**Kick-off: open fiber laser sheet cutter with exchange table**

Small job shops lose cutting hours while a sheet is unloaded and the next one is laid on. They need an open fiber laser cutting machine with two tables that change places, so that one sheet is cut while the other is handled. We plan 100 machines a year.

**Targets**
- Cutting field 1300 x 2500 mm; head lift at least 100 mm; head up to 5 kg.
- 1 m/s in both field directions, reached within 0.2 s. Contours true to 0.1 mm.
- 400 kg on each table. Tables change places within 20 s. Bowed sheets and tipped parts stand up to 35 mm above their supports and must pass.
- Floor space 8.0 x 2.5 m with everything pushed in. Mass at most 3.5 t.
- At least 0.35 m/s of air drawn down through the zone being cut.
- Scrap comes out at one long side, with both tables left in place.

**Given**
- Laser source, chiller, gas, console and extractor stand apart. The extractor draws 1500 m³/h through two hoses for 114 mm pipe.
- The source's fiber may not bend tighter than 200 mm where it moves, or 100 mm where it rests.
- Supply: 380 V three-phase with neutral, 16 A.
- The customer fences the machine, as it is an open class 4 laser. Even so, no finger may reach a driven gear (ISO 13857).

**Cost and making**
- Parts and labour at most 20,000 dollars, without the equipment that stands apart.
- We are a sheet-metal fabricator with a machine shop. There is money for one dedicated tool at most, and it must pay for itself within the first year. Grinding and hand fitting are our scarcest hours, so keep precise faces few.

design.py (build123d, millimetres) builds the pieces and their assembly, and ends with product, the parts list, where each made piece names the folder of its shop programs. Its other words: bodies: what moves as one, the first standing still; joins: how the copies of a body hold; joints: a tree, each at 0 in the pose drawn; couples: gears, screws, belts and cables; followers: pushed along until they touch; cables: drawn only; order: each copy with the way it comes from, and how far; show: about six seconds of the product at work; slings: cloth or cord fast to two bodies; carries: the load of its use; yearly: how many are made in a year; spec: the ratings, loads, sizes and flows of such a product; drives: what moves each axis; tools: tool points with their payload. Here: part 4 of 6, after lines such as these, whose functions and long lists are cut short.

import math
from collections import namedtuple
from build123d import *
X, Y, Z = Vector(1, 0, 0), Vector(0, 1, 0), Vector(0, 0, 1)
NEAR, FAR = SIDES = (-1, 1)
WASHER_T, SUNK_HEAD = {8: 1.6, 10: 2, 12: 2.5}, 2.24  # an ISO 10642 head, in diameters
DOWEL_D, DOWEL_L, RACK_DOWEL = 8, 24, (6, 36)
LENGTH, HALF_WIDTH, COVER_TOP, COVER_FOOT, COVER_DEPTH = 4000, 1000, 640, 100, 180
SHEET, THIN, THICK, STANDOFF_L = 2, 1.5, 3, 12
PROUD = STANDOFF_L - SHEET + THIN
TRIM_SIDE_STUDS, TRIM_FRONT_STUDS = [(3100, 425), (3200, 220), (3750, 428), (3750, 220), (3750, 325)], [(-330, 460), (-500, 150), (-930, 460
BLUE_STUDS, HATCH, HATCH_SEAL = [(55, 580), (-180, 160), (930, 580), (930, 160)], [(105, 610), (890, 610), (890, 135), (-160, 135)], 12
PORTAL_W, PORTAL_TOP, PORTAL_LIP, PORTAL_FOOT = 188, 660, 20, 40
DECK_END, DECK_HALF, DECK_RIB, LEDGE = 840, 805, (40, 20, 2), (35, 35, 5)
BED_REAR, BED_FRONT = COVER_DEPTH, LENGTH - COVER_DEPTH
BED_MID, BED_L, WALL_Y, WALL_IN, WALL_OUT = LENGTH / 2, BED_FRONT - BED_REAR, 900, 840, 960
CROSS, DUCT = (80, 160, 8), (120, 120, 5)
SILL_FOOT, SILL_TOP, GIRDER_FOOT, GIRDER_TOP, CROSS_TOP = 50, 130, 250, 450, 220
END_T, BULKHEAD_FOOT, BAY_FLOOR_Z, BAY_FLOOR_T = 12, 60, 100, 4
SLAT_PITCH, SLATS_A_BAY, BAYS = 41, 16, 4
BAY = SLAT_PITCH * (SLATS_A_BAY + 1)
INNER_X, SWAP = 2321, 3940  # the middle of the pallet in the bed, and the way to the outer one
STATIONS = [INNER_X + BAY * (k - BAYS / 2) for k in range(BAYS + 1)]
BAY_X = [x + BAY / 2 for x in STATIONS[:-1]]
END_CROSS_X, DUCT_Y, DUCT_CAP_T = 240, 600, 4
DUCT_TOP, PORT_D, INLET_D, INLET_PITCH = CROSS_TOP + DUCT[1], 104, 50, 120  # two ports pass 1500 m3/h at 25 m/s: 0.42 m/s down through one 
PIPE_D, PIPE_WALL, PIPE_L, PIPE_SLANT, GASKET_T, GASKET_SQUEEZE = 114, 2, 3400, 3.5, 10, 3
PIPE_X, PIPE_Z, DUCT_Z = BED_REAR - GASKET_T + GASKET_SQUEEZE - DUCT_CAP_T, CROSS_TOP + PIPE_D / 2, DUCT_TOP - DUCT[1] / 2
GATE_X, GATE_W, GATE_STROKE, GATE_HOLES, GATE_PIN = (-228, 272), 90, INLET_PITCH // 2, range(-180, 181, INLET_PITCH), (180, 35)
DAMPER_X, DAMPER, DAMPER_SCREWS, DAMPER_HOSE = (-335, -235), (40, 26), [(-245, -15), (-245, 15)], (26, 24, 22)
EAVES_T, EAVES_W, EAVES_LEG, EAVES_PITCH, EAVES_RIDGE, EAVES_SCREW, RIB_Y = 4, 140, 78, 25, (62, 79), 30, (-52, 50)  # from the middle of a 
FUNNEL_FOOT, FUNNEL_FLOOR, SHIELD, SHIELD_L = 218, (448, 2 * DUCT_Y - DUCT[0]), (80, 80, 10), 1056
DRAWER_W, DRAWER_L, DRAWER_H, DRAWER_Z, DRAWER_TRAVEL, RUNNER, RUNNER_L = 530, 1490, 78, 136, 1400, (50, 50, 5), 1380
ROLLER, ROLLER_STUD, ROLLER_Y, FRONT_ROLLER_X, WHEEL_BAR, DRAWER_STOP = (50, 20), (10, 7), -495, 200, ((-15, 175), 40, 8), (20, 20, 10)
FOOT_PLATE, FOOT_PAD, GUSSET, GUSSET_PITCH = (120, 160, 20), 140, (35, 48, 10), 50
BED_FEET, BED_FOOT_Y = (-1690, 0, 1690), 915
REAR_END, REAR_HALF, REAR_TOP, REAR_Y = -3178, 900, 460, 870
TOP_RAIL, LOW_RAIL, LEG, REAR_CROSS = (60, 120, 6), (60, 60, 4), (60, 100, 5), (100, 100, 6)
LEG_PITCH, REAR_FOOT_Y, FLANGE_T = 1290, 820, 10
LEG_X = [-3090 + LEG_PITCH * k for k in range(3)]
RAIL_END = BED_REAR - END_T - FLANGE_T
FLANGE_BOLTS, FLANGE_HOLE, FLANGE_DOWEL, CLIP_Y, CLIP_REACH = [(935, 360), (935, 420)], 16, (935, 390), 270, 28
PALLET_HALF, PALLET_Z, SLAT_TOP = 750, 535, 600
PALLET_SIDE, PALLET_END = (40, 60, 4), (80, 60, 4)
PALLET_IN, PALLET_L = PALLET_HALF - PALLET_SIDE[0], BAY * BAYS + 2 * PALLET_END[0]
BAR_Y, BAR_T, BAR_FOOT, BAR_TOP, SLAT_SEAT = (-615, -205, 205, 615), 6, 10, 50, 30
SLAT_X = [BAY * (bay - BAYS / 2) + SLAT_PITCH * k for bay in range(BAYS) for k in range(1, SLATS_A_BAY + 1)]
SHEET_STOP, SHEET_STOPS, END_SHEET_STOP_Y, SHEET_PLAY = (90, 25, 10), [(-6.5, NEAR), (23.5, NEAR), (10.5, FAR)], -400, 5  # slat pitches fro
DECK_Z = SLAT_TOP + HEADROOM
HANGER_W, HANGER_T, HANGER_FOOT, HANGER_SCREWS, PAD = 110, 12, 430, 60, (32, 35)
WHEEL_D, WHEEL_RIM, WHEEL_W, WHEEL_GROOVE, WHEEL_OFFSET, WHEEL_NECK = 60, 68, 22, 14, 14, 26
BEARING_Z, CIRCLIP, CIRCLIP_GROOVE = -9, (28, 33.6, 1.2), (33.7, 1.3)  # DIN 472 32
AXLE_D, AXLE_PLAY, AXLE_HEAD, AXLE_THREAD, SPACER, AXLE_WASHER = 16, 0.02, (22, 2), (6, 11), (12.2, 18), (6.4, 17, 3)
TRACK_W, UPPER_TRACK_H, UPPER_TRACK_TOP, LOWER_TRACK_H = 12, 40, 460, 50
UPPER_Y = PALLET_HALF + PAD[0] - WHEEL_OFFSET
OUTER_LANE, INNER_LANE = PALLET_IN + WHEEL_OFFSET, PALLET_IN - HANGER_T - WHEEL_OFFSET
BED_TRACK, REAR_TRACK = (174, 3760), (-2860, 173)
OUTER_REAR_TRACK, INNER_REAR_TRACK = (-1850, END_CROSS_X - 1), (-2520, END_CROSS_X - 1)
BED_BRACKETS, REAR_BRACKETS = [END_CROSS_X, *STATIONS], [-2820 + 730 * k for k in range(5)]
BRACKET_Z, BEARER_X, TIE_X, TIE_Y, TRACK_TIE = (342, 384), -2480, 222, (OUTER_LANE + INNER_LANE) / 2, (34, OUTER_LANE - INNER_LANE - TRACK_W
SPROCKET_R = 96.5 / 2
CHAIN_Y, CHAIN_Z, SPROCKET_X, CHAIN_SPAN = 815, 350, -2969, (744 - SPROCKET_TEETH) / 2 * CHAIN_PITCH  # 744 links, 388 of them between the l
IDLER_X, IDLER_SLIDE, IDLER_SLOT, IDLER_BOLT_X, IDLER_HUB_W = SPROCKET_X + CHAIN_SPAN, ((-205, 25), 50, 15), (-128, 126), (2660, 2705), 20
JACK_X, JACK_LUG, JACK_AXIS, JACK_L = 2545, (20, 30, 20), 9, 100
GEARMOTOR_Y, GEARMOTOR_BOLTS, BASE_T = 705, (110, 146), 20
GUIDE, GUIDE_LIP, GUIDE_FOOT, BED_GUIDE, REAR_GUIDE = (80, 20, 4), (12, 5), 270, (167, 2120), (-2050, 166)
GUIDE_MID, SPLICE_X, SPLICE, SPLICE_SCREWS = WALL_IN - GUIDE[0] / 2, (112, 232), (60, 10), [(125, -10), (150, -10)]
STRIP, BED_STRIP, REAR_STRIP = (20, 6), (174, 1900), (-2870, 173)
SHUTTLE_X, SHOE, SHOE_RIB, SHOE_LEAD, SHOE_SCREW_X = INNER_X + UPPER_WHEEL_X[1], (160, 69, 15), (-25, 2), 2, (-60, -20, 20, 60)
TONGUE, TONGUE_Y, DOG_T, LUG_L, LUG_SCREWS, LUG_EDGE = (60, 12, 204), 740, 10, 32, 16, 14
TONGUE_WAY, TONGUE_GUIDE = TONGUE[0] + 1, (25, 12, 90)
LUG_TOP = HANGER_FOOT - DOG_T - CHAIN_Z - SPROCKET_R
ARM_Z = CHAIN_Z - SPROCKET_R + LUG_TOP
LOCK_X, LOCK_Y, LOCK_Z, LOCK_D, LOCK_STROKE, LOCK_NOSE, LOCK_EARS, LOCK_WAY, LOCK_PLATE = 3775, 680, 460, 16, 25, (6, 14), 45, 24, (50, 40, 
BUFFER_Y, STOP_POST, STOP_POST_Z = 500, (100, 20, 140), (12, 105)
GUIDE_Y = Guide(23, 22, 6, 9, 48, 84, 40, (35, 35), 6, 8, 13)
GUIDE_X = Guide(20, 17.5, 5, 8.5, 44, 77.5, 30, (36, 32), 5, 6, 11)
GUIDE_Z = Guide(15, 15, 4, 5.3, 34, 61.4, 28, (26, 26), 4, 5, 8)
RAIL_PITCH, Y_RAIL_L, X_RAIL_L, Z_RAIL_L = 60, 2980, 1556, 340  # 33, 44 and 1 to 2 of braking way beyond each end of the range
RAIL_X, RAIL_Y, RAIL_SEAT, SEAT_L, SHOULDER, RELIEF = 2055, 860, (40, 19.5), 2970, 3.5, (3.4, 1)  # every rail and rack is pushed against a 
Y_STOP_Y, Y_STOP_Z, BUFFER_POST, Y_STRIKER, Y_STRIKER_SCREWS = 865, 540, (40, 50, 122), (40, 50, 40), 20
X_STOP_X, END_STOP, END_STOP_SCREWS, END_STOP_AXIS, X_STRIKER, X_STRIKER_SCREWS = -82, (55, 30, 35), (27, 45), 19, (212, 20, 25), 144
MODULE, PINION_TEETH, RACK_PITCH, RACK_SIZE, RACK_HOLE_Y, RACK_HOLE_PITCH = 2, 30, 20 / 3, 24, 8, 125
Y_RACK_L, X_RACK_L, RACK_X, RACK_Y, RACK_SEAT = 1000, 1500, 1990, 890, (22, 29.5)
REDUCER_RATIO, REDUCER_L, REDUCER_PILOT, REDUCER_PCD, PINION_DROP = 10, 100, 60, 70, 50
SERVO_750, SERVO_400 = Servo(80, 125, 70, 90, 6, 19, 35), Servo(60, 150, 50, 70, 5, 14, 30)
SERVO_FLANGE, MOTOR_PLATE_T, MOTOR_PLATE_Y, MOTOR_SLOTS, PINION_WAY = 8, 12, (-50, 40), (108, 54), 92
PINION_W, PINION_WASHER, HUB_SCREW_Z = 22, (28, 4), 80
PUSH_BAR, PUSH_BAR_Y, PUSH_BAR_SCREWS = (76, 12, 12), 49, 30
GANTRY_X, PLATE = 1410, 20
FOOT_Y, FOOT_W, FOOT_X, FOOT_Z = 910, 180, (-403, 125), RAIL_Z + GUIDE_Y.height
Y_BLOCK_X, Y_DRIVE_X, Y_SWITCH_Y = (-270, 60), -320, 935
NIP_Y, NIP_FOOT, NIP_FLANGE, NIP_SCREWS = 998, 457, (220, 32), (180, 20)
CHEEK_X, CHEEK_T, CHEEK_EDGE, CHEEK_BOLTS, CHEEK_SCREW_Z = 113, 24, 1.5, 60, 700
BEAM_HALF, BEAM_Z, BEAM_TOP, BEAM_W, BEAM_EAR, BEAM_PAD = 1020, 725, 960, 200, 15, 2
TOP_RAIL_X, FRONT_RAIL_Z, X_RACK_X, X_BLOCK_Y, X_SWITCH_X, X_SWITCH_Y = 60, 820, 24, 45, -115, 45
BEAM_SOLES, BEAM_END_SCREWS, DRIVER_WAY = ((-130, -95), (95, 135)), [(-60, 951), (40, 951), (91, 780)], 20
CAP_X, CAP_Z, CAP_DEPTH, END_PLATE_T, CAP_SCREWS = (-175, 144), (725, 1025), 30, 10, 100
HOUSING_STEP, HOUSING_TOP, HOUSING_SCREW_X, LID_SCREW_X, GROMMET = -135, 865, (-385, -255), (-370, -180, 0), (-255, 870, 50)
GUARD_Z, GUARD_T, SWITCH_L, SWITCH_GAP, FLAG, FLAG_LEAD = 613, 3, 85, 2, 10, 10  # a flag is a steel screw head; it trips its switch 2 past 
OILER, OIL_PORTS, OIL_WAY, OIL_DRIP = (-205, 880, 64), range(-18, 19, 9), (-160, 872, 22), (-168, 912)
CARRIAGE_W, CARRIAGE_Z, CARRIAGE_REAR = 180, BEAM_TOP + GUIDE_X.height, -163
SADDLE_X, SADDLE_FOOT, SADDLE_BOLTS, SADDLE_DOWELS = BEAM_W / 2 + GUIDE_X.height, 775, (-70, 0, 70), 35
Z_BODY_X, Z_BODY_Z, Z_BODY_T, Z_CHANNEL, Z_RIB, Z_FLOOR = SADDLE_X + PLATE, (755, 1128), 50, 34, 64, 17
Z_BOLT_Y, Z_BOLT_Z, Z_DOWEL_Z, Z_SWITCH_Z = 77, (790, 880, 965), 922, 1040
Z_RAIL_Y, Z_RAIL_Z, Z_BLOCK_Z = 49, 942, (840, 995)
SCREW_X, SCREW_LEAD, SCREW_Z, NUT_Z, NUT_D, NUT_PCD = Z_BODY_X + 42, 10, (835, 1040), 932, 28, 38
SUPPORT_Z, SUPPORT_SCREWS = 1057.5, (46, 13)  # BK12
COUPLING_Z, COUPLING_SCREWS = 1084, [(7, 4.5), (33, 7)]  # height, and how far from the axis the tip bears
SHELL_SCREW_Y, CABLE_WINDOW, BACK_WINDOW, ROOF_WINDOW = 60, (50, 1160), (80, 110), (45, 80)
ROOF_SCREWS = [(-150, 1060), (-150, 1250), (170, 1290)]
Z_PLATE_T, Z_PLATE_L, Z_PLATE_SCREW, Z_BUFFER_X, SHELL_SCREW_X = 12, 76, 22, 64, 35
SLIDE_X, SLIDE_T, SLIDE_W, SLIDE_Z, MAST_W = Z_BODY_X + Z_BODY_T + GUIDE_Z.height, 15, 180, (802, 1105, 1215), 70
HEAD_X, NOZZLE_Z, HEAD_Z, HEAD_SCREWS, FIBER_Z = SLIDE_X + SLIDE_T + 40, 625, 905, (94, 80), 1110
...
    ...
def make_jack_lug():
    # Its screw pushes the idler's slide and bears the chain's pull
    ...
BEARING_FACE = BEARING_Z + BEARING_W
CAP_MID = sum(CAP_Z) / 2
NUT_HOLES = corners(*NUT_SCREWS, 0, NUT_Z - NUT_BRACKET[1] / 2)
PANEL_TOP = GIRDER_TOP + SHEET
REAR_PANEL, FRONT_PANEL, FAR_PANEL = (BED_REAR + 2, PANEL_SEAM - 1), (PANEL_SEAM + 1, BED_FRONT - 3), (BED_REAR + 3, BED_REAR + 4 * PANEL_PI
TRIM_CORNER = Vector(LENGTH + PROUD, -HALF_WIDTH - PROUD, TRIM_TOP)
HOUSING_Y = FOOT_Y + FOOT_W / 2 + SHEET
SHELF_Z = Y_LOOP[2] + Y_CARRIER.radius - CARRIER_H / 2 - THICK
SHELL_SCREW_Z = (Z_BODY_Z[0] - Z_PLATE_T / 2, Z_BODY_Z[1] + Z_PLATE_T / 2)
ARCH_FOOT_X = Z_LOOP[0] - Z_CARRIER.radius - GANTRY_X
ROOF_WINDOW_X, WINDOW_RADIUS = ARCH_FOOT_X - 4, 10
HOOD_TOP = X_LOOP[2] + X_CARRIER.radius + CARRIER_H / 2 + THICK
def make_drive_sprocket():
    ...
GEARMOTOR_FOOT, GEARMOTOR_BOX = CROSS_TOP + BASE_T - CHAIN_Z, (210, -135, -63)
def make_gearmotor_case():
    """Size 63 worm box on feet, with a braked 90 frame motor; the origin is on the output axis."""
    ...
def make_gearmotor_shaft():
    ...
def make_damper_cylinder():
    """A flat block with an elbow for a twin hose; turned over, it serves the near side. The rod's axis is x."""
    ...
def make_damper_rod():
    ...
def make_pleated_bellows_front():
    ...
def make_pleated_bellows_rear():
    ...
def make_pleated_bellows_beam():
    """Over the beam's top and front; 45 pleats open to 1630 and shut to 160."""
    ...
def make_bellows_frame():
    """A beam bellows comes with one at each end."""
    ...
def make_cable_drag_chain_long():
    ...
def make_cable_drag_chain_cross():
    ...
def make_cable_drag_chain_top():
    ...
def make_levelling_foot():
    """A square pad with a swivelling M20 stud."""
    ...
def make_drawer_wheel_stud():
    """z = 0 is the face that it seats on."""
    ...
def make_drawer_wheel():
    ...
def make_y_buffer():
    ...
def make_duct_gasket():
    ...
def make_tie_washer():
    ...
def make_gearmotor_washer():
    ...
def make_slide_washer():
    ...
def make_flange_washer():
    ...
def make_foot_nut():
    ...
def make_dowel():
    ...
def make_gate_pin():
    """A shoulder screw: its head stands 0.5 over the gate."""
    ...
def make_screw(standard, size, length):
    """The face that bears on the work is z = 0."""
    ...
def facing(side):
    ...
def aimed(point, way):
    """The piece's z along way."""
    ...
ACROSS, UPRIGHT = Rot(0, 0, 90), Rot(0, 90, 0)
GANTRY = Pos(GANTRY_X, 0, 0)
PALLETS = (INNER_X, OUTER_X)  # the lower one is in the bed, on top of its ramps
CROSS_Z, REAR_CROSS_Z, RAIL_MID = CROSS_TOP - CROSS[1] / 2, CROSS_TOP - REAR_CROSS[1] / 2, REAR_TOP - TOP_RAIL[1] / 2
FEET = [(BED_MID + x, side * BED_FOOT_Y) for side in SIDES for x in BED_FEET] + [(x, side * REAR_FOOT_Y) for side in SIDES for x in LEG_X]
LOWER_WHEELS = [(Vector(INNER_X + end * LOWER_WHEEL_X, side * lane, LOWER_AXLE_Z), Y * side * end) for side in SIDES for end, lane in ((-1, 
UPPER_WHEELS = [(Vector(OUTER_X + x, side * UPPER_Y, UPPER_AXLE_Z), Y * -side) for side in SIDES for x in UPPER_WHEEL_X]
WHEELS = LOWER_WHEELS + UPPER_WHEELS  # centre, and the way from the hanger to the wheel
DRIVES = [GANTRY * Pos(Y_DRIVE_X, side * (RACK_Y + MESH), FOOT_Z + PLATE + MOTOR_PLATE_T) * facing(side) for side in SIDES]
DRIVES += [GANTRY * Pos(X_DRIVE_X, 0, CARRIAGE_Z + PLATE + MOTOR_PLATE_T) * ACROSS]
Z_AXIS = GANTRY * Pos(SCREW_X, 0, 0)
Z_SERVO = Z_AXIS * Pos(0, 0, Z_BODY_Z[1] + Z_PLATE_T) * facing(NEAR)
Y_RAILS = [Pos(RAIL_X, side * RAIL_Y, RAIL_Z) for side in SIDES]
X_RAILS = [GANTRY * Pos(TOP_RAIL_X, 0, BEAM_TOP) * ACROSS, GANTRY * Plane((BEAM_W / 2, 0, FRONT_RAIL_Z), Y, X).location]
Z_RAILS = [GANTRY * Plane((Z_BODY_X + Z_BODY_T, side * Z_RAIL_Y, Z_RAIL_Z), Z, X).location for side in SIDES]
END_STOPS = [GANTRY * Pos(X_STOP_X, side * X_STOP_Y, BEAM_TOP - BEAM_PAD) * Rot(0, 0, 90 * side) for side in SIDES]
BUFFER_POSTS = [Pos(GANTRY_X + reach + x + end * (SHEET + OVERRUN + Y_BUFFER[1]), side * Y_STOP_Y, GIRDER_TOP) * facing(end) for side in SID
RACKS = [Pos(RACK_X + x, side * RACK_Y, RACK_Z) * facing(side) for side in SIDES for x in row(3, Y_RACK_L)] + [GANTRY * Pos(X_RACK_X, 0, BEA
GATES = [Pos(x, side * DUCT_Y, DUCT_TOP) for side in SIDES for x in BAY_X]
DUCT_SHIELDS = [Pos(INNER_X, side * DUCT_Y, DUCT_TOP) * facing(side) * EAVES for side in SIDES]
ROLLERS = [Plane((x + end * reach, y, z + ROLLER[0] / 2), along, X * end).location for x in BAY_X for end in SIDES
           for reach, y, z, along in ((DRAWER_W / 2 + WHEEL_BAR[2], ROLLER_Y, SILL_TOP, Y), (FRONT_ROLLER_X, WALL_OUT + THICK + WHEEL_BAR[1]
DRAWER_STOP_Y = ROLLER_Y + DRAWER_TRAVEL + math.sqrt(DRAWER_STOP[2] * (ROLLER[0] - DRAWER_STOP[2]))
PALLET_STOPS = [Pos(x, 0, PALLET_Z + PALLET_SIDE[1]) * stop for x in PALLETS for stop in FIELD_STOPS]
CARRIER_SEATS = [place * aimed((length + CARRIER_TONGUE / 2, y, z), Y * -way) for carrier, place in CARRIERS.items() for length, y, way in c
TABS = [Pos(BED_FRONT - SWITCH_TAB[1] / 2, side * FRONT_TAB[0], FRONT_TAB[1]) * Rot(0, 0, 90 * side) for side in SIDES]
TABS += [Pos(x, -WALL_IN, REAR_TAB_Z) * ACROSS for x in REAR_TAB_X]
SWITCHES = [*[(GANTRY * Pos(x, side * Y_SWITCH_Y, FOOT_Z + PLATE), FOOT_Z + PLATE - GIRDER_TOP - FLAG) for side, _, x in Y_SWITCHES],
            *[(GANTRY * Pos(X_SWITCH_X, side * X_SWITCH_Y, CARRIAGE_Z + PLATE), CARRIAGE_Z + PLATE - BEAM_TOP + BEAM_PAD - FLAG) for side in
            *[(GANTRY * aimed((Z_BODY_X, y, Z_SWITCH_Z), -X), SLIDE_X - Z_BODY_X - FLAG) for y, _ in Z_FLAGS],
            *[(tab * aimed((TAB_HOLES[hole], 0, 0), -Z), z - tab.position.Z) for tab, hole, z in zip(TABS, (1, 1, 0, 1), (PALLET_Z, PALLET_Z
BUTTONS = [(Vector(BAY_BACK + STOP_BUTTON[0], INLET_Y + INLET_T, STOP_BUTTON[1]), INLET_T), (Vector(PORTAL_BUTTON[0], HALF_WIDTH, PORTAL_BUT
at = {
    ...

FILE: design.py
    "End cross member": [Pos(END_CROSS_X, 0, CROSS_Z) * ACROSS],
    "Fume duct": [Pos(BED_MID + DUCT_CAP_T / 2, side * DUCT_Y, DUCT_Z) for side in SIDES],
    "Shield rib": [Pos(x, side * DUCT_Y, DUCT_TOP) * facing(side) for side in SIDES for x in STATIONS],
    "Duct shield": DUCT_SHIELDS,
    "Damper gate": GATES,
    "Gate pin": [gate * Pos(*GATE_PIN) for gate in GATES],
    "Damper cylinder": [gate * Pos(0, 0, DAMPER[1] / 2) * Rot(180 * (gate.position.Y < 0), 0, 0) for gate in GATES],

    "Damper rod": [gate * Pos(0, 0, DAMPER[1] / 2) for gate in GATES],
    "Duct cap": [Pos(BED_REAR, side * DUCT_Y, DUCT_Z) for side in SIDES],
    "Pipe flange": [Pos(PIPE_X, side * DUCT_Y, DUCT_Z) for side in SIDES],
    "Duct gasket": [aimed((BED_REAR, side * DUCT_Y, DUCT_Z), -X) for side in SIDES],
    "Exhaust pipe": [Pos(PIPE_X, side * DUCT_Y, PIPE_Z) * Rot(90 - 90 * side, 0, 0) * Rot(0, 0, PIPE_SLANT) for side in SIDES],
    "Bulkhead": [Pos(BED_FRONT)],
    "Wall end plate": [Pos(BED_REAR - END_T / 2, side * WALL_Y) * facing(side) for side in SIDES],
    "Rail seat": [Pos(RAIL_X, side * RAIL_Y, GIRDER_TOP) * facing(side) for side in SIDES],
    "Rack seat": [Pos(RACK_X, side * (RACK_Y - RACK_STEP[0]), GIRDER_TOP) * facing(side) for side in SIDES],
    "Buffer post": BUFFER_POSTS,
    "Y buffer": [post * aimed((0, 0, Y_STOP_Z - GIRDER_TOP), -X) for post in BUFFER_POSTS],
    "Deck ledge": [Plane((DECK_SCREW_X[1], side * WALL_IN, GIRDER_TOP), X * side, -Z).location for side in SIDES],
    "Slag funnel": [Pos(x, 0, FUNNEL_FOOT) for x in BAY_X],
    "Heat shield": [Pos(x, 0, FUNNEL_FOOT + (BAY - FUNNEL_FLOOR[0]) / 2 + (THICK + SHIELD[2]) * math.sqrt(2)) * ACROSS * Rot(-135, 0, 0) for x in STATIONS[1:-1]],
    "Drawer runner": [Plane((x + end * (BAY - CROSS[0]) / 2, WALL_IN - 5 - RUNNER_L / 2, SILL_TOP), Y * -end, -Z).location for x in BAY_X for end in SIDES],
    "Drawer guide": [Pos(x - DRAWER_W / 2 - WHEEL_BAR[2] - 2 - ROLLER[1] / 2, ROLLER_Y - ROLLER[0] / 2, SILL_TOP) * ACROSS for x in BAY_X],
    "Scrap drawer": [Pos(x, WALL_OUT, DRAWER_Z) for x in BAY_X],
    "Drawer front": [Pos(x, WALL_OUT, SILL_TOP) for x in BAY_X],
    "Wheel bar": ROLLERS,
    "Drawer wheel stud": ROLLERS,
    "Drawer wheel": ROLLERS,
    "Drawer stop": [Pos(x + end * ((BAY - CROSS[0] - DRAWER_STOP[1]) / 2 - 1), DRAWER_STOP_Y, SILL_TOP) * ACROSS for x in BAY_X for end in SIDES],
    "Gas box": [Pos(GAS_BOX_X[0], GAS_BOX_Y, UNION_Z)],
    "Inlet plate": [Pos(BAY_BACK, INLET_Y)],
    "Bay floor": [Pos(BAY_BACK, 0, BAY_FLOOR_Z)],
    "Foot plate": [Pos(x, y, SILL_FOOT - FOOT_PLATE[2]) for x, y in FEET],
    "Foot gusset": [Pos(BED_MID + x + k, side * WALL_OUT, SILL_FOOT) * facing(side) for side in SIDES for x in BED_FEET for k in about(GUSSET_PITCH)],
    "Levelling foot": [Pos(x, y) for x, y in FEET],
    "Foot nut": [Pos(x, y, SILL_FOOT - FOOT_PLATE[2] - 10) for x, y in FEET],

    "Top rail": [Pos((REAR_END + RAIL_END) / 2, side * REAR_Y, RAIL_MID) for side in SIDES],
    "End rail": [Pos(REAR_END + TOP_RAIL[0] / 2, 0, RAIL_MID) * ACROSS],
    "Leg": [Pos(x, side * REAR_Y, (REAR_TOP - TOP_RAIL[1] + SILL_FOOT) / 2) * UPRIGHT for side in SIDES for x in LEG_X],
    "Low rail": [Pos(x + LEG_PITCH / 2, side * REAR_Y, REAR_CROSS_Z) for side in SIDES for x in LEG_X[:-1]],
    "Rear cross member": [Pos(x, 0, REAR_CROSS_Z) * ACROSS for x in (*LEG_X, BEARER_X)],
    "Frame flange": [Pos(RAIL_END + FLANGE_T / 2, side * REAR_Y, RAIL_MID) * facing(side) for side in SIDES],
    "Flange washer": [aimed((RAIL_END, side * y, z), -X) for side in SIDES for y, z in FLANGE_BOLTS],
    "Frame dowel": [aimed((BED_REAR, side * FLANGE_DOWEL[0], FLANGE_DOWEL[1]), -X) for side in SIDES],
    "Stop post": [Pos(REAR_END + TOP_RAIL[0], 0, REAR_TOP)],

    "Track bracket": [Pos(x, side * WALL_IN, BRACKET_Z[0]) * facing(side) for xs in (BED_BRACKETS, REAR_BRACKETS) for side in SIDES for x in xs],
    "Upper bed track": [Pos(BED_TRACK[0], side * UPPER_Y, UPPER_TRACK_TOP - UPPER_TRACK_H) for side in SIDES],
    "Upper rear track": [Pos(REAR_TRACK[0], side * UPPER_Y, UPPER_TRACK_TOP - UPPER_TRACK_H) for side in SIDES],
    "Outer ramp track": [Pos(END_CROSS_X, side * OUTER_LANE, CROSS_TOP) for side in SIDES],
    "Inner ramp track": [Pos(END_CROSS_X, side * INNER_LANE, CROSS_TOP) for side in SIDES],
    "Outer rear track": [Pos(OUTER_REAR_TRACK[0], side * OUTER_LANE, CROSS_TOP) for side in SIDES],
    "Inner rear track": [Pos(INNER_REAR_TRACK[0], side * INNER_LANE, CROSS_TOP) for side in SIDES],
    "Track tie": [Pos(TIE_X, side * TIE_Y, CROSS_TOP) for side in SIDES],
    "Tie washer": [Pos(TIE_X, side * TIE_Y, CROSS_TOP + TRACK_TIE[2]) for side in SIDES],
    "Switch tab": TABS,
    "Bed chain strip": [Pos(BED_STRIP[0], CHAIN_Y, BRACKET_Z[1])],
    "Rear chain strip": [Pos(REAR_STRIP[0], CHAIN_Y, BRACKET_Z[1])],
    "Bed shuttle guide": [Pos(BED_GUIDE[0], GUIDE_MID, GUIDE_FOOT)],
    "Rear shuttle guide": [Pos(REAR_GUIDE[0], GUIDE_MID, GUIDE_FOOT)],
    "Bed guide lip": [Pos(BED_GUIDE[0], GUIDE_MID + y, GUIDE_FOOT + GUIDE[1]) for y in about(GUIDE[0] - GUIDE_LIP[0])],
    "Rear guide lip": [Pos(REAR_GUIDE[0], GUIDE_MID + y, GUIDE_FOOT + GUIDE[1]) for y in about(GUIDE[0] - GUIDE_LIP[0])],
    "Guide splice": [Pos(SPLICE_X[0], GUIDE_MID, GUIDE_FOOT)],
    "Shuttle shoe": [Pos(SHUTTLE_X, GUIDE_MID, GUIDE_FOOT + GUIDE[2])],
    "Shuttle arm": [Pos(SHUTTLE_X, CHAIN_Y, ARM_Z)],
    "Tongue guide": [Pos(SHUTTLE_X + end * TONGUE_WAY / 2, TONGUE_Y, ARM_Z + DOG_T) * facing(end) for end in SIDES],
    "Chain dog": [Pos(SHUTTLE_X - SWAP, CHAIN_Y, HANGER_FOOT - DOG_T)],
    "Gearmotor base": [Pos(SPROCKET_X, GEARMOTOR_Y, CROSS_TOP)],
    "Gearmotor case": [Pos(SPROCKET_X, GEARMOTOR_Y, CHAIN_Z)],
    "Gearmotor shaft": [Pos(SPROCKET_X, GEARMOTOR_Y, CHAIN_Z)],
    "Gearmotor washer": [Pos(x, y, CHAIN_Z + GEARMOTOR_FOOT + 12) for x, y in corners(*GEARMOTOR_BOLTS, SPROCKET_X, GEARMOTOR_Y)],
    "Drive sprocket": [Pos(SPROCKET_X, CHAIN_Y, CHAIN_Z) * Rot(90, 0, 0)],
    "Idler slide": [Plane((IDLER_X, WALL_IN, CHAIN_Z), X, -Y).location],
    "Jack lug": [Plane((JACK_X, WALL_IN, CHAIN_Z), X, -Y).location],
    "Slide washer": [aimed((x, WALL_IN - IDLER_SLIDE[2], CHAIN_Z), -Y) for x in IDLER_BOLT_X],
    "Idler washer": [aimed((IDLER_X, CHAIN_Y - IDLER_HUB_W / 2, CHAIN_Z), -Y)],
    "Idler hub": [aimed((IDLER_X, CHAIN_Y, CHAIN_Z), -Y)],
    "Idler sprocket": [aimed((IDLER_X, CHAIN_Y, CHAIN_Z), -Y)],
    "Roller chain": [Pos(SPROCKET_X + CHAIN_SPAN / 2, CHAIN_Y, CHAIN_Z)],
    "Chain lug": [Pos(SHUTTLE_X, CHAIN_Y, CHAIN_Z - SPROCKET_R), Pos(SHUTTLE_X - SWAP, CHAIN_Y, CHAIN_Z + SPROCKET_R)],
    "Lock cylinder": [Pos(LOCK_X, LOCK_Y, LOCK_Z)],
    "Lock pin": [Pos(LOCK_X, LOCK_Y, LOCK_Z)],
    "Pallet buffer": [aimed((BED_FRONT, side * BUFFER_Y, PALLET_MID), -X) for side in SIDES],
    "Rear buffer": [aimed((REAR_END + TOP_RAIL[0], 0, REAR_TOP + z), X) for z in STOP_POST_Z],

    "Pallet side": [Pos(x, side * (PALLET_IN + PALLET_SIDE[0] / 2), PALLET_MID) for x in PALLETS for side in SIDES],
    "Pallet end": [Pos(x + end * (PALLET_L - PALLET_END[0]) / 2, 0, PALLET_MID) * facing(end) * ACROSS for x in PALLETS for end in SIDES],
    "Lock plate": [Pos(x + LOCK_X - INNER_X, LOCK_Y, PALLET_Z) * ACROSS for x in PALLETS],
    "Pallet tie": [Pos(x + k, 0, PALLET_Z) for x in PALLETS for k in row(BAYS - 1, BAY)],
    "Slat bar": [Pos(x, y, PALLET_Z) for x in PALLETS for y in BAR_Y],
    "Slat": [Pos(x + k, 0, PALLET_Z) for x in PALLETS for k in SLAT_X],
    "Sheet stop": PALLET_STOPS[:len(SHEET_STOPS)],
    "Black sheet stop": PALLET_STOPS[len(SHEET_STOPS):],
    "Tongue": [Pos(SHUTTLE_X, TONGUE_Y, PALLET_Z)],
    "Lower hanger": [Pos(p - way * (WHEEL_OFFSET + HANGER_T / 2)) * facing(-way.Y) for p, way in LOWER_WHEELS],
    "Upper hanger": [Pos(p - way * (WHEEL_OFFSET + HANGER_T / 2)) * facing(-way.Y) for p, way in UPPER_WHEELS],
    "Hanger pad": [Pos(p.X, -way.Y * PALLET_HALF, PALLET_Z) * facing(-way.Y) for p, way in UPPER_WHEELS],
    "Stub axle": [aimed(p - way * WHEEL_OFFSET, way) for p, way in WHEELS],
    "Axle spacer": [aimed(p - way * WHEEL_OFFSET, way) for p, way in WHEELS],
    "Plain wheel": [aimed(p, way) for p, way in WHEELS if p.Y < 0],
    "Guide wheel": [aimed(p, way) for p, way in WHEELS if p.Y > 0],
    "Bearing inner ring": [aimed(p + way * BEARING_Z, way) for p, way in WHEELS],
    "Bearing outer ring": [aimed(p + way * BEARING_Z, way) for p, way in WHEELS],
    "Circlip": [aimed(p + way * BEARING_FACE, way) for p, way in WHEELS],
    "Axle washer": [aimed(p + way * BEARING_FACE, way) for p, way in WHEELS],

    "Y rail": Y_RAILS,
    "X rail": X_RAILS,
    "Z rail": Z_RAILS,
    "Y block": [rail * Pos(GANTRY_X + x - RAIL_X) for rail in Y_RAILS for x in Y_BLOCK_X],
    "X block": [rail * Pos(side * X_BLOCK_Y) for rail in X_RAILS for side in SIDES],
    "Z block": [rail * Pos(z - Z_RAIL_Z) for rail in Z_RAILS for z in Z_BLOCK_Z],
    "Y rack": RACKS[:-1],
    "X rack": RACKS[-1:],
    "Rack dowel": [place * aimed((0, RACK_HOLE_Y, RACK_SIZE), -Z) for place in RACKS],
    "End stop": END_STOPS,
    "X buffer": [stop * aimed((0, 0, END_STOP_AXIS), -X) for stop in END_STOPS],
    "Axis buffer": [GANTRY * aimed((Z_BODY_X + Z_BUFFER_X, side * Z_RAIL_Y, z), way) for z, way in zip(Z_BODY_Z, (Z, -Z)) for side in SIDES],
    "Y striker": [GANTRY * Pos(FOOT_X[0] + Y_STRIKER[0] / 2, side * Y_STOP_Y, FOOT_Z + PLATE) for side in SIDES],
    "X striker": [GANTRY * Pos(X_STOP_X, 0, CARRIAGE_Z) * ACROSS],
    "Motor plate": DRIVES,
    "Motor plate washer": [drive * Pos(x, y) for drive in DRIVES for x, y in corners(*MOTOR_SLOTS)],
    "Push bar": [drive * Pos(0, PUSH_BAR_Y, -MOTOR_PLATE_T) for drive in DRIVES],
    "Reducer case": DRIVES,
    "Reducer output": DRIVES,
    "Reducer input": DRIVES,
    "Pinion": [drive * Pos(0, 0, -PINION_DROP) for drive in DRIVES],
    "Pinion washer": [drive * aimed((0, 0, -PINION_DROP - PINION_W / 2), -Z) for drive in DRIVES],
    "Servo stator": [drive * Pos(0, 0, REDUCER_L) * facing(side) for drive, side in zip(DRIVES, (NEAR, FAR, FAR))],
    "Servo rotor": [drive * Pos(0, 0, REDUCER_L) for drive in DRIVES],

    "Near gantry foot": [GANTRY * Pos(0, -FOOT_Y, FOOT_Z)],
    "Far gantry foot": [GANTRY * Pos(0, FOOT_Y, FOOT_Z)],
    "Cheek": [GANTRY * Pos(end * CHEEK_X, side * FOOT_Y, FOOT_Z + PLATE) for side in SIDES for end in SIDES],
    "Beam": [GANTRY * Pos(0, 0, BEAM_Z)],
    "Beam end plate": [GANTRY * Pos(0, side * (BEAM_HALF + END_PLATE_T / 2), CAP_MID) for side in SIDES],
    "Oil distributor": [GANTRY * Pos(OILER[0], side * OILER[1], FOOT_Z + PLATE) for side in SIDES],
    "Dowel": [GANTRY * Pos(end * CHEEK_X, side * FOOT_Y, FOOT_Z + PLATE - DOWEL_L / 2) for side in SIDES for end in SIDES]
    + [GANTRY * Pos(CHEEK_X, side * FOOT_Y, BEAM_Z - DOWEL_L / 2) for side in SIDES]
    + [GANTRY * aimed((x - DOWEL_L / 2, side * y, z), X) for x, y, z in ((SADDLE_X, SADDLE_DOWELS, CARRIAGE_Z + PLATE / 2), (Z_BODY_X, Z_BOLT_Y, Z_DOWEL_Z)) for side in SIDES],

    "Carriage plate": [GANTRY * Pos(0, 0, CARRIAGE_Z)],
    "Saddle": [GANTRY * Pos(SADDLE_X, 0, CARRIAGE_Z)],
    "Z body": [GANTRY * Pos(Z_BODY_X, 0, Z_BODY_Z[0])],
    "Z stop plate": [GANTRY * Pos(Z_BODY_X, 0, Z_BODY_Z[0] - Z_PLATE_T)],
    "Z motor plate": [GANTRY * Pos(Z_BODY_X, 0, Z_BODY_Z[1])],
    "Z servo stator": [Z_SERVO],
    "Z servo rotor": [Z_SERVO],
    "Coupling": [Z_AXIS * Pos(0, 0, COUPLING_Z)],
    "Screw support": [Z_AXIS * Pos(0, 0, SUPPORT_Z)],
    "Support sleeve": [Z_AXIS * Pos(0, 0, SUPPORT_Z)],
    "Ball screw": [Z_AXIS * Pos(0, 0, SCREW_Z[1])],
    "Ball nut": [Z_AXIS * Pos(0, 0, NUT_Z)],
    "Nut bracket": [Z_AXIS * Pos(0, 0, NUT_Z)],
    "Z slide": [GANTRY * Pos(SLIDE_X, 0, SLIDE_Z[0])],
    "Cutting head": [GANTRY * Pos(HEAD_X, 0, NOZZLE_Z)],

    **{name: [Pos(BAY_BACK, y, unit.z) for y in unit.ys] for name, unit in UNITS.items()},
    **{name: [aimed((BAY_BACK + x, INLET_Y + INLET_T, z), Y)] for name, ((x, z), _, _) in INLETS.items()},
    "Air manifold": [Pos(BED_FRONT, y, MANIFOLD.z) * facing(NEAR) for y in MANIFOLD.ys],
    "Valve block": [Pos(VALVE_X, GAS_BOX_Y - GAS_BOX_T, UNION_Z)],
    "Oil pump": [Pos(PUMP_X, WALL_OUT, PUMP_TOP)],
    **dict.fromkeys(("Main switch bezel", "Main switch knob"), [Plane((BAY_BACK + MAIN_SWITCH[0], INLET_Y + INLET_T, MAIN_SWITCH[1]), Z, Y).location]),
    "Main switch": [Plane((BAY_BACK + MAIN_SWITCH[0], INLET_Y, MAIN_SWITCH[1]), Z, -Y).location],
    "Earth nut": [aimed((EARTH_SCREW[0], HALF_WIDTH - SHEET, EARTH_SCREW[1]), -Y)],
    "Cable clamp": [Pos(BAY_BACK + ENTRY_X, INLET_Y, ENTRY_Z)],
    "Cable clip": [Pos(x, CLIP_Y, CROSS_TOP) for x in (*LEG_X[1:], BEARER_X)],
    "Fiber clip": [Pos(TRAY_X[1], WALL_OUT, TRAY_Z + THICK) * Pos(*FIBER_CLIP)],
    "Bulkhead grommet": [aimed((BAY_BACK, *LEAD_WAY[:2]), X)],
    "Roof grommet": [GANTRY * Pos(ROOF_WINDOW_X, 0, SHELL_TOP)],
    "Back grommet": [GANTRY * Plane((SHELL_X[0], *CABLE_WINDOW), Y, -X).location],
    "Hose union": [aimed((x, GAS_BOX_Y, UNION_Z), Y) for x in UNION_X],
    "Union nut": [aimed((x, GAS_BOX_Y - GAS_BOX_T, UNION_Z), -Y) for x in UNION_X],
    "Proximity switch": [seat * Pos(0, 0, SWITCH_GAP - flag) for seat, flag in SWITCHES],
    "Switch nut": [seat for seat, _ in SWITCHES],
    "Stop button": [aimed(seat, Y) for seat, _ in BUTTONS],
    "Button nut": [aimed(seat - Y * wall, -Y) for seat, wall in BUTTONS],
    "Button box": [Plane((REAR_END - SHEET, side * BOX_Y, RAIL_MID), -Y, -X).location for side in SIDES],
    "Fan": [Pos(BAY_BACK, 0, BAY_FLOOR_Z + BAY_FLOOR_T) * Pos(*VENTS[0])],
    "Air filter": [Pos(BAY_BACK + x, y, BAY_FLOOR_Z) for x, y in VENTS],
    "Hatch seal": [Pos(LENGTH + (STANDOFF_L - SHEET) / 2)],
    "Grommet": [GANTRY * Pos(GROMMET[0], side * GROMMET[1], HOUSING_TOP) for side in SIDES],
    "Bed tray": [Pos(x, WALL_OUT, TRAY_Z) for x in TRAY_X],
    "Carrier bracket": [GANTRY * Pos(0, HOUSING_Y, SHELF_Z)],
    "Beam tray": [GANTRY * Pos(-BEAM_W / 2, 0, BEAM_TRAY_Z)],

    "Rear side panel": [Pos(REAR_PANEL[0], -HALF_WIDTH, PANEL_TOP)],
    "Front side panel": [Pos(FRONT_PANEL[0], -HALF_WIDTH, PANEL_TOP)],
    "Far side panel": [Pos(FAR_PANEL[1] + x, HALF_WIDTH, PANEL_TOP) * facing(NEAR) for x in (0, 4 * PANEL_PITCH)],
    "Gas box lid": [Pos(GAS_BOX_X[1], GAS_BOX_Y + 2 * SHEET, PANEL_TOP) * facing(NEAR)],
    "Kick plate": [Pos(REAR_PANEL[0], -WALL_OUT, SILL_SCREW_Z)],
    "Front cover": [Pos(LENGTH, 0, COVER_TOP)],
    "Blue panel": [Pos(LENGTH + PROUD, 0, COVER_TOP)],
    "Corner trim": [Pos(TRIM_CORNER)],
    "Standoff": [aimed((LENGTH - SHEET, y, z), X) for y, z in BLUE_STUDS + TRIM_FRONT_STUDS] + [aimed((x, SHEET - HALF_WIDTH, z), -Y) for x, z in TRIM_SIDE_STUDS],
    "Portal beam": [Pos(0, 0, PORTAL_TOP)],
    "Portal leg": [Pos(0, -HALF_WIDTH, sum(LEG_SCREW_Z) / 2)],
    "Far portal leg": [Pos(0, HALF_WIDTH, sum(LEG_SCREW_Z) / 2) * Rot(180, 0, 0)],
    "Deck": [Pos(PORTAL_W, 0, DECK_Z)],
    "Deck rib": [Pos(x - end * (DECK_RIB[0] / 2 + 5), 0, DECK_Z + SHEET + DECK_RIB[1] / 2) * ACROSS for end, x in zip(SIDES, (PORTAL_W, DECK_END))],
    **{name: [Pos(sum(ends) / 2, side * (REAR_HALF + SHEET), REAR_TOP + SHEET) * facing(-side) for side in SIDES] for name, ends in SKIRTS.items()},
    "End skirt": [Pos(REAR_END - SHEET, 0, REAR_TOP + SHEET) * Rot(0, 0, -90)],
    "Near end housing": [GANTRY * Pos(0, -HOUSING_Y, FOOT_Z)],
    "Far end housing": [GANTRY * Pos(0, HOUSING_Y, FOOT_Z)],
    "Housing lid": [GANTRY * Pos(0, side * (FOOT_Y - (FOOT_W + SHEET) / 2), FOOT_Z) for side in SIDES],
    "Nip guard": [GANTRY * Pos(sum(FOOT_X) / 2, side * NIP_Y, FOOT_Z) * facing(-side) for side in SIDES],
    "Near spark guard": [Pos(FRONT_BELLOWS[0] + Y_FRAME_T, -FOOT_Y, GUARD_Z)],
    "Far spark guard": [Pos(FRONT_BELLOWS[0] + Y_FRAME_T, FOOT_Y, GUARD_Z)],
    "Beam cap": [GANTRY * Pos(0, side * BEAM_HALF, CAP_MID) * Rot(90 - 90 * side, 0, 0) for side in SIDES],
    "Carriage side": [GANTRY * Pos(0, side * (SHELL_HALF + SHEET / 2), SHELL_TOP) for side in SIDES],
    "Carriage roof": [GANTRY * Pos(0, 0, SHELL_TOP)],
    "Arch bracket": [GANTRY * Pos(ARCH_FOOT_X + CARRIER_H / 2, 0, SHELL_TOP)],
    "Carrier hood": [GANTRY * Pos(SHELL_X[0], 0, HOOD_TOP)],
    "Head cover": [GANTRY * Pos(BLUE_X[1], 0, BLUE_Z[1])],
    "Clinch nut": [seat * aimed((0, 0, -THICK), -Z) for seat in CARRIER_SEATS[:-2]]
    + [GANTRY * aimed((THUMB_X, side * SHELL_HALF, z), Y * -side) for side in SIDES for z in THUMB_Z]
    + [Pos(TRAY_X[1], WALL_OUT, TRAY_Z) * aimed((*FIBER_CLIP, 0), -Z)],
    "Roof nut": [GANTRY * aimed((x, side * (SHELL_HALF - SHEET), z), Y * -side) for side in SIDES for x, z in ROOF_SCREWS],
    "Housing nut": [GANTRY * aimed((FOOT_X[0], side * y, z), X) for side in SIDES for y, z in Y_FRAME_SCREWS],
}

# Screws: standard, size, length, and for each its seat, with z the way the head looks. Those of drives, guides, wheels and all that moves go in with threadlocker
SOCKET, BUTTON, SUNK, SET, KNURLED = "ISO4762", "ISO7380", "ISO10642", "ISO4026", "DIN464"


def seats(points, way, on=(Location(),)):
    return [place * aimed(p, way) for place in on for p in points]


def both_sides(points, y, way=1, on=(GANTRY,)):
    """Seats at (x, z) on the faces -y and +y; the heads look outward, or inward with way = -1."""
    return [seat for side in SIDES for seat in seats([(x, side * y, z) for x, z in points], Y * side * way, on)]


def rail_screws(guide, length, rails):
    return seats([(x, 0, guide.rail_h - guide.sink) for x in rail_holes(length)], Z, rails)


def block_screws(guide, blocks):
    return seats([(x, y, guide.height + guide.grip) for x, y in corners(*guide.holes)], Z, blocks)


HOUSING_FOOT_SCREWS = [(x, FOOT_Z + PLATE / 2) for x in HOUSING_SCREW_X]
SCREWS = {
    "Flange bolt": (SOCKET, 12, 25, seats([(0, 0, WASHER_T[12])], Z, at["Flange washer"])),
    "Splice screw": (SUNK, 6, 16, seats([(x, GUIDE_MID + y, GUIDE_FOOT + GUIDE[2]) for x, y in SPLICE_SCREWS], Z)),
    "Tie bolt": (SOCKET, 8, 30, seats([(0, 0, WASHER_T[8])], Z, at["Tie washer"])),
    "Gearmotor bolt": (SOCKET, 10, 30, seats([(0, 0, WASHER_T[10])], Z, at["Gearmotor washer"])),
    "Sprocket set screw": (SET, 6, 10, seats([(0, 22.49, 19)], Y, at["Drive sprocket"])),
    "Idler bolt": (SOCKET, 12, 35, seats([(0, 0, WASHER_T[12])], Z, at["Idler washer"])),
    "Slide bolt": (SOCKET, 10, 30, seats([(0, 0, WASHER_T[10])], Z, at["Slide washer"])),
    "Jack screw": (SET, 10, JACK_L, seats([(IDLER_SLIDE[0][0] - JACK_L, 0, JACK_AXIS)], -X, at["Idler slide"])),
    "Shuttle screw": (SUNK, 6, 25, seats([(x, sum(SHOE_RIB) / 2, SHOE_H + DOG_T) for x in SHOE_SCREW_X], Z, at["Shuttle shoe"])),
    "Lug screw": (SUNK, 6, 20, seats([(x, 0, LUG_TOP + DOG_T) for x in about(LUG_SCREWS)], Z, at["Chain lug"])),
    "Lock screw": (SOCKET, 6, 20, seats([(BED_FRONT - 10, LOCK_Y + side * LOCK_EARS, LOCK_Z) for side in SIDES], -X)),
    "Damper screw": (SOCKET, 5, 35, seats([(x, y, DAMPER[1]) for x, y in DAMPER_SCREWS], Z, GATES)),

    "Gate screw": (BUTTON, 5, 10, seats([(GATE_X[0] + SHEET, 0, 0)], X, at["Damper rod"])),
    "Shield screw": (BUTTON, 6, 12, seats([(x - INNER_X, -EAVES_SCREW, 0) for x in STATIONS], Z, DUCT_SHIELDS)),
    "Hanger screw": (SUNK, 8, 25, seats([(x, PAD[0] + HANGER_T, PAD[1] / 2) for x in about(HANGER_SCREWS)], Y, at["Hanger pad"])),
    "Axle screw": (BUTTON, 6, 12, seats([(0, 0, AXLE_WASHER[2])], Z, at["Axle washer"])),
    "Y rail screw": (SOCKET, 6, 25, rail_screws(GUIDE_Y, Y_RAIL_L, Y_RAILS)),
    "X rail screw": (SOCKET, 5, 20, rail_screws(GUIDE_X, X_RAIL_L, X_RAILS)),
    "Z rail screw": (SOCKET, 4, 20, rail_screws(GUIDE_Z, Z_RAIL_L, Z_RAILS)),
    "Y block screw": (SOCKET, 6, 20, block_screws(GUIDE_Y, at["Y block"])),
    "X block screw": (SOCKET, 5, 16, block_screws(GUIDE_X, at["X block"])),
    "Z block screw": (SOCKET, 4, 12, block_screws(GUIDE_Z, at["Z block"])),
    "Y rack screw": (SOCKET, 6, 25, seats([(x, RACK_HOLE_Y, RACK_SIZE - 8) for x in rack_holes(Y_RACK_L)], Z, at["Y rack"])),
    "X rack screw": (SOCKET, 6, 30, seats([(x, RACK_HOLE_Y, RACK_SIZE - 8) for x in rack_holes(X_RACK_L)], Z, at["X rack"])),
    "End stop screw": (SOCKET, 6, 40, seats([(x, 0, END_STOP[2] - 8) for x in END_STOP_SCREWS], Z, END_STOPS)),
    "Y striker screw": (SOCKET, 8, 55, seats([(x, 0, Y_STRIKER[2]) for x in about(Y_STRIKER_SCREWS)], Z, at["Y striker"])),
    "X striker screw": (SOCKET, 8, 40, seats([(x, 0, PLATE) for x in about(X_STRIKER_SCREWS)], Z, at["X striker"])),
    "Flag screw": (SOCKET, FLAG, 16, seats([(x, y, GIRDER_TOP) for x, y in Y_FLAGS] + [(GANTRY_X + X_SWITCH_X, y, BEAM_TOP - BEAM_PAD) for y in X_FLAGS], Z)
                   + seats([(SLIDE_X, y, z) for y, z in Z_FLAGS], -X, [GANTRY])),
    "Reducer screw": (SOCKET, 6, 20, seats([(x, y, -MOTOR_PLATE_T) for x, y in bolt_circle(REDUCER_PCD)], -Z, DRIVES)),
    "Servo screw": (SOCKET, 6, 20, seats([(x, y, REDUCER_L + SERVO_FLANGE) for x, y in bolt_circle(SERVO_750.pcd)], Z, DRIVES)),
    "Hub set screw": (SET, 6, 10, seats([(SERVO_750.shaft / 2 + 9.99, 0, HUB_SCREW_Z)], X, DRIVES)),
    "Pinion screw": (SUNK, 6, 20, at["Pinion washer"]),
    "Motor plate screw": (SOCKET, 8, 30, seats([(0, 0, WASHER_T[8])], Z, at["Motor plate washer"])),
    "Push bar screw": (SOCKET, 5, 25, seats([(side * PUSH_BAR_SCREWS, PUSH_BAR_Y, 0) for side in SIDES], Z, DRIVES)),
    "Mesh set screw": (SET, 6, 12, seats([(0, MOTOR_PLATE_Y[1] + 12, -MOTOR_PLATE_T / 2)], Y, DRIVES)),
    "Cheek bolt": (SOCKET, 10, 30, seats([(0, side * CHEEK_BOLTS, 10.5 - PLATE) for side in SIDES], -Z, at["Cheek"])),
    "Beam bolt": (SOCKET, 10, 35, seats([(0, side * CHEEK_BOLTS, BEAM_Z + BEAM_EAR - FOOT_Z - PLATE) for side in SIDES], Z, at["Cheek"])),
    "End plate screw": (SOCKET, 6, 20, both_sides(BEAM_END_SCREWS, BEAM_HALF + END_PLATE_T)),
    "Oiler screw": (SOCKET, 5, 25, seats([(0, y, 12) for y in about(OILER[2])], Z, at["Oil distributor"])),
    "Saddle bolt": (SOCKET, 8, 25, seats([(PLATE - 10, y, PLATE / 2) for y in SADDLE_BOLTS], X, at["Saddle"])),
    "Z body bolt": (SOCKET, 8, 35, seats([(Z_BODY_X + PLATE, side * Z_BOLT_Y, z) for side in SIDES for z in Z_BOLT_Z], X, [GANTRY])),
    "Z plate screw": (SOCKET, 8, 25, [GANTRY * aimed((Z_BODY_X + Z_PLATE_SCREW, side * Z_RAIL_Y, z + end * Z_PLATE_T), Z * end) for z, end in zip(Z_BODY_Z, SIDES) for side in SIDES]),
    "Support screw": (SOCKET, 6, 45, seats([(7.5, y, z) for y, z in corners(*SUPPORT_SCREWS)], X, at["Screw support"])),
    "Nut screw": (SOCKET, 5, 20, seats([(x, y, 10) for x, y in bolt_circle(NUT_PCD)], Z, at["Ball nut"])),
    "Coupling set screw": (SET, 5, 8, seats([(r + 7.99, 0, z) for z, r in COUPLING_SCREWS], X, at["Coupling"])),
    "Z servo screw": (SOCKET, 5, 16, seats([(x, y, SERVO_FLANGE) for x, y in bolt_circle(SERVO_400.pcd)], Z, [Z_SERVO])),
    "Nut bracket screw": (SOCKET, 6, 16, seats([(SLIDE_X + SLIDE_T - 8, y, z) for y, z in NUT_HOLES], X, [GANTRY])),
    "Head screw": (SOCKET, 6, 20, seats([(SLIDE_X + SLIDE_T + 8, y, z) for y, z in corners(*HEAD_SCREWS, 0, HEAD_Z)], X, [GANTRY])),
    "Unit screw": (BUTTON, 5, 12, [seat for name, unit in UNITS.items() for seat in seats([(THICK, 0, z) for z in strap_holes(unit)], X, at[name])]),
    "Manifold screw": (BUTTON, 5, 12, seats([(THICK, 0, z) for z in strap_holes(MANIFOLD)], X, at["Air manifold"])),
    "Valve screw": (BUTTON, 6, 12, seats([(x, GAS_BOX_T, 0) for x in about(VALVE_SCREWS)], Y, at["Valve block"])),
    "Pump screw": (BUTTON, 6, 12, seats([(PUMP_X + x, WALL_OUT + THICK, TRAY_SCREW_Z) for x in about(PUMP_SCREWS)], Y)),
    "Box screw": (BUTTON, 5, 12, seats([(x, 0, THICK) for x in about(BOX_SCREWS)], Z, at["Button box"])),
    "Fan screw": (SOCKET, 4, 35, seats([(x, y, FAN[1]) for x, y in corners(FAN_SCREWS, FAN_SCREWS)], Z, at["Fan"])),
    "Filter screw": (SOCKET, 4, 10, seats([(x, y, BAY_FLOOR_T) for x, y in corners(FAN_SCREWS, FAN_SCREWS)], Z, at["Air filter"][1:])),
    "Clamp screw": (BUTTON, 5, 16, seats([(x, INLET_T, z) for x, z in corners(*ENTRY_SCREWS)], Y, at["Cable clamp"])),
    "Clip screw": (BUTTON, 6, 10, seats([(0, 0, THIN)], Z, at["Cable clip"])),
    "Fiber clip screw": (BUTTON, 5, 8, seats([(0, 0, THIN)], Z, at["Fiber clip"])),
    "Earth screw": (BUTTON, 5, 10, seats([(0, 0, -SHEET)], -Z, at["Earth nut"])),
    "Bed tray screw": (BUTTON, 6, 12, seats([(x, THICK, TRAY_SCREW_Z - TRAY_Z) for x in TRAY_SCREWS], Y, at["Bed tray"])),
    "Beam tray screw": (BUTTON, 6, 12, seats([(-THICK, y, BEAM_TRAY_SCREW_Z - BEAM_TRAY_Z) for y in BEAM_TRAY_SCREWS], -X, at["Beam tray"])),
    "Carrier screw": (BUTTON, 5, 8, [seat * Pos(0, 0, CARRIER_WALL) for seat in CARRIER_SEATS]),
    "Bracket screw": (BUTTON, 5, 12, both_sides(HOUSING_FOOT_SCREWS, HOUSING_Y + THICK)[2:]),
    "Housing screw": (BUTTON, 5, 10, both_sides(HOUSING_FOOT_SCREWS, HOUSING_Y)[:2] + both_sides([(end * CHEEK_X, CHEEK_SCREW_Z) for end in SIDES], HOUSING_Y)),
    "Lid screw": (BUTTON, 5, 10, both_sides([(x, FOOT_Z + PLATE / 2) for x in LID_SCREW_X] + [(-CHEEK_X, CHEEK_SCREW_Z)], FOOT_Y - FOOT_W / 2 - SHEET, -1)),
    "Nip guard screw": (BUTTON, 5, 12, seats([(x, NIP_SCREWS[1], -THICK) for x in about(NIP_SCREWS[0])], -Z, at["Nip guard"])),
    "Guard screw": (BUTTON, 5, 20, seats([(FRONT_BELLOWS[0] + Y_FRAME_T + GUARD_T, side * y, z) for side in SIDES for y, z in Y_FRAME_SCREWS], X)),
    "Cap screw": (BUTTON, 5, 10, seats([(CAP_X[0], END_PLATE_T / 2, side * CAP_SCREWS) for side in SIDES], -X, at["Beam cap"])),
    "Way frame screw": (BUTTON, 5, 12, [aimed((x - end * Y_FRAME_T, side * y, z), X * -end) for x, end in (*zip(REAR_BELLOWS, SIDES), (BED_FRONT, 1)) for side in SIDES for y, z in Y_FRAME_SCREWS]),
    "Inner frame screw": (BUTTON, 5, 8, both_sides(X_FRAME_SCREWS, SHELL_HALF, -1)),
    "Outer frame screw": (BUTTON, 5, 16, both_sides(X_FRAME_SCREWS, BEAM_HALF + END_PLATE_T)),
    "Shell screw": (BUTTON, 5, 10, both_sides([(Z_BODY_X + SHELL_SCREW_X, z) for z in SHELL_SCREW_Z], SHELL_HALF + SHEET)
                    + seats([(SHELL_X[0], side * SHELL_SCREW_Y, CARRIAGE_Z + PLATE / 2) for side in SIDES], -X, [GANTRY])),
    "Roof screw": (BUTTON, 5, 8, both_sides(ROOF_SCREWS, SHELL_HALF + SHEET)),
    "Thumb screw": (KNURLED, 5, 10, both_sides([(THUMB_X, z) for z in THUMB_Z], SHELL_HALF + 2 * SHEET)),
    "Kick plate screw": (BUTTON, 6, 12, seats([(x, -WALL_OUT - SHEET, SILL_SCREW_Z) for x in KICK_SCREW_X], -Y)),
    "Panel screw": (BUTTON, 6, 12, seats([(x, side * PANEL_SCREW_Y, PANEL_TOP) for side in SIDES for x in PANEL_SCREW_X], Z)),
    "Deck screw": (BUTTON, 6, 8, seats([(x, side * DECK_SCREW_Y, PANEL_TOP) for side in SIDES for x in DECK_SCREW_X], Z)),
    # The blue panel and the corner trim come off from outside
    "Hatch screw": (BUTTON, 5, 10, seats([(0, 0, STANDOFF_L + THIN)], Z, at["Standoff"][:len(BLUE_STUDS)])),
    "Trim screw": (BUTTON, 5, 10, seats([(0, 0, STANDOFF_L + THIN)], Z, at["Standoff"][len(BLUE_STUDS):])),
    "Cover screw": (BUTTON, 5, 10, seats([(BED_FRONT + END_T / 2, y, COVER_TOP) for y in COVER_SCREW_Y], Z) + seats([(BED_FRONT + END_T / 2, HALF_WIDTH, z) for z in COVER_SCREW_Z], Y)),
    "Portal screw": (BUTTON, 5, 10, both_sides([(BED_REAR - END_T / 2, z) for z in LEG_SCREW_Z], HALF_WIDTH, on=[Location()])
                     + seats([(BED_REAR - END_T / 2, side * y, PORTAL_TOP) for side in SIDES for y in PORTAL_SCREW_Y], Z)),
    "Skirt screw": (BUTTON, 6, 10, [seat for name, length in (*((name, span(ends)) for name, ends in SKIRTS.items()), ("End skirt", 2 * REAR_HALF))
                                    for seat in seats([(x, SHEET + TOP_RAIL[0] / 2, 0) for x in skirt_holes(length)], Z, at[name])]),
}
at.update({name: screw[3] for name, screw in SCREWS.items()})


def placed(name, piece):
    return [place * piece for place in at[name]]


def screws(name):
    return placed(name, make_screw(*SCREWS[name][:3]))


if __name__ == "__main__":
    assembly = Compound(children=[
        *placed("Pleated bellows front", make_pleated_bellows_front()),  # Pleated bellows front
        *placed("Pleated bellows rear", make_pleated_bellows_rear()),  # Pleated bellows rear
        *placed("Pleated bellows beam", make_pleated_bellows_beam()),  # Pleated bellows beam
        *placed("Bellows frame", make_bellows_frame()),  # Bellows frame
        at["Cable drag chain long"][0] * make_cable_drag_chain_long(),  # Cable drag chain long-1
        at["Cable drag chain cross"][0] * make_cable_drag_chain_cross(),  # Cable drag chain cross-1
        at["Cable drag chain top"][0] * make_cable_drag_chain_top(),  # Cable drag chain top-1
        *placed("Sill", make_sill()),  # Sill
        *placed("Post", make_post()),  # Post
        *placed("Girder", make_girder()),  # Girder
        *placed("Cross member", make_cross_member()),  # Cross member
        at["End cross member"][0] * make_end_cross_member(),  # End cross member-1
        *placed("Fume duct", make_fume_duct()),  # Fume duct
        *placed("Shield rib", make_shield_rib()),  # Shield rib
        *placed("Duct shield", make_duct_shield()),  # Duct shield
        *placed("Damper gate", make_damper_gate()),  # Damper gate
        *placed("Gate pin", make_gate_pin()),  # Gate pin
        *placed("Damper cylinder", make_damper_cylinder()),  # Damper cylinder
        *placed("Damper rod", make_damper_rod()),  # Damper rod
        *placed("Duct cap", make_duct_cap()),  # Duct cap
        *placed("Pipe flange", make_duct_cap()),  # Pipe flange
        *placed("Duct gasket", make_duct_gasket()),  # Duct gasket
        *placed("Exhaust pipe", make_exhaust_pipe()),  # Exhaust pipe
        at["Bulkhead"][0] * make_bulkhead(),  # Bulkhead-1
        *placed("Wall end plate", make_wall_end_plate()),  # Wall end plate
        *placed("Rail seat", make_rail_seat()),  # Rail seat
        *placed("Rack seat", make_rack_seat()),  # Rack seat
        *placed("Buffer post", make_buffer_post()),  # Buffer post
        *placed("Y buffer", make_y_buffer()),  # Y buffer
        *placed("Deck ledge", make_deck_ledge()),  # Deck ledge
        *placed("Slag funnel", make_slag_funnel()),  # Slag funnel
        *placed("Heat shield", make_heat_shield()),  # Heat shield
        *placed("Drawer runner", make_drawer_runner()),  # Drawer runner
        *placed("Drawer guide", make_drawer_guide()),  # Drawer guide
        *placed("Scrap drawer", make_scrap_drawer()),  # Scrap drawer
        *placed("Drawer front", make_drawer_front()),  # Drawer front
        *placed("Wheel bar", make_wheel_bar()),  # Wheel bar
        *placed("Drawer wheel stud", make_drawer_wheel_stud()),  # Drawer wheel stud
        *placed("Drawer wheel", make_drawer_wheel()),  # Drawer wheel
        *placed("Drawer stop", make_drawer_stop()),  # Drawer stop
        at["Gas box"][0] * make_gas_box(),  # Gas box-1
        at["Inlet plate"][0] * make_inlet_plate(),  # Inlet plate-1
        at["Bay floor"][0] * make_bay_floor(),  # Bay floor-1
        *placed("Foot plate", make_foot_plate()),  # Foot plate
        *placed("Foot gusset", make_foot_gusset()),  # Foot gusset
        *placed("Levelling foot", make_levelling_foot()),  # Levelling foot
        *placed("Foot nut", make_foot_nut()),  # Foot nut
        *placed("Top rail", make_top_rail()),  # Top rail
        at["End rail"][0] * make_end_rail(),  # End rail-1
        *placed("Leg", make_leg()),  # Leg
        *placed("Low rail", make_low_rail()),  # Low rail
        *placed("Rear cross member", make_rear_cross_member()),  # Rear cross member
        *placed("Frame flange", make_frame_flange()),  # Frame flange
        *placed("Flange washer", make_flange_washer()),  # Flange washer
        *placed("Frame dowel", make_dowel()),  # Frame dowel
        at["Stop post"][0] * make_stop_post(),  # Stop post-1
        *placed("Track bracket", make_track_bracket()),  # Track bracket
        *placed("Upper bed track", make_upper_bed_track()),  # Upper bed track
        *placed("Upper rear track", make_upper_rear_track()),  # Upper rear track
        *placed("Outer ramp track", make_outer_ramp_track()),  # Outer ramp track
        *placed("Inner ramp track", make_inner_ramp_track()),  # Inner ramp track
        *placed("Outer rear track", make_outer_rear_track()),  # Outer rear track
        *placed("Inner rear track", make_inner_rear_track()),  # Inner rear track
        *placed("Track tie", make_track_tie()),  # Track tie
        *placed("Tie washer", make_tie_washer()),  # Tie washer
        *placed("Switch tab", make_switch_tab()),  # Switch tab
        at["Bed chain strip"][0] * make_bed_chain_strip(),  # Bed chain strip-1
        at["Rear chain strip"][0] * make_rear_chain_strip(),  # Rear chain strip-1
        at["Bed shuttle guide"][0] * make_bed_shuttle_guide(),  # Bed shuttle guide-1
        at["Rear shuttle guide"][0] * make_rear_shuttle_guide(),  # Rear shuttle guide-1
        *placed("Bed guide lip", make_bed_guide_lip()),  # Bed guide lip
        *placed("Rear guide lip", make_rear_guide_lip()),  # Rear guide lip
        at["Guide splice"][0] * make_guide_splice(),  # Guide splice-1
        at["Shuttle shoe"][0] * make_shuttle_shoe(),  # Shuttle shoe-1
        at["Shuttle arm"][0] * make_shuttle_arm(),  # Shuttle arm-1
        *placed("Tongue guide", make_tongue_guide()),  # Tongue guide
        at["Chain dog"][0] * make_chain_dog(),  # Chain dog-1
        at["Gearmotor base"][0] * make_gearmotor_base(),  # Gearmotor base-1
        at["Gearmotor case"][0] * make_gearmotor_case(),  # Gearmotor case-1
        at["Gearmotor shaft"][0] * make_gearmotor_shaft(),  # Gearmotor shaft-1
        *placed("Gearmotor washer", make_gearmotor_washer()),  # Gearmotor washer
        at["Drive sprocket"][0] * make_drive_sprocket(),  # Drive sprocket-1
        at["Idler slide"][0] * make_idler_slide(),  # Idler slide-1
        at["Jack lug"][0] * make_jack_lug(),  # Jack lug-1
        *placed("Slide washer", make_slide_washer()),  # Slide washer
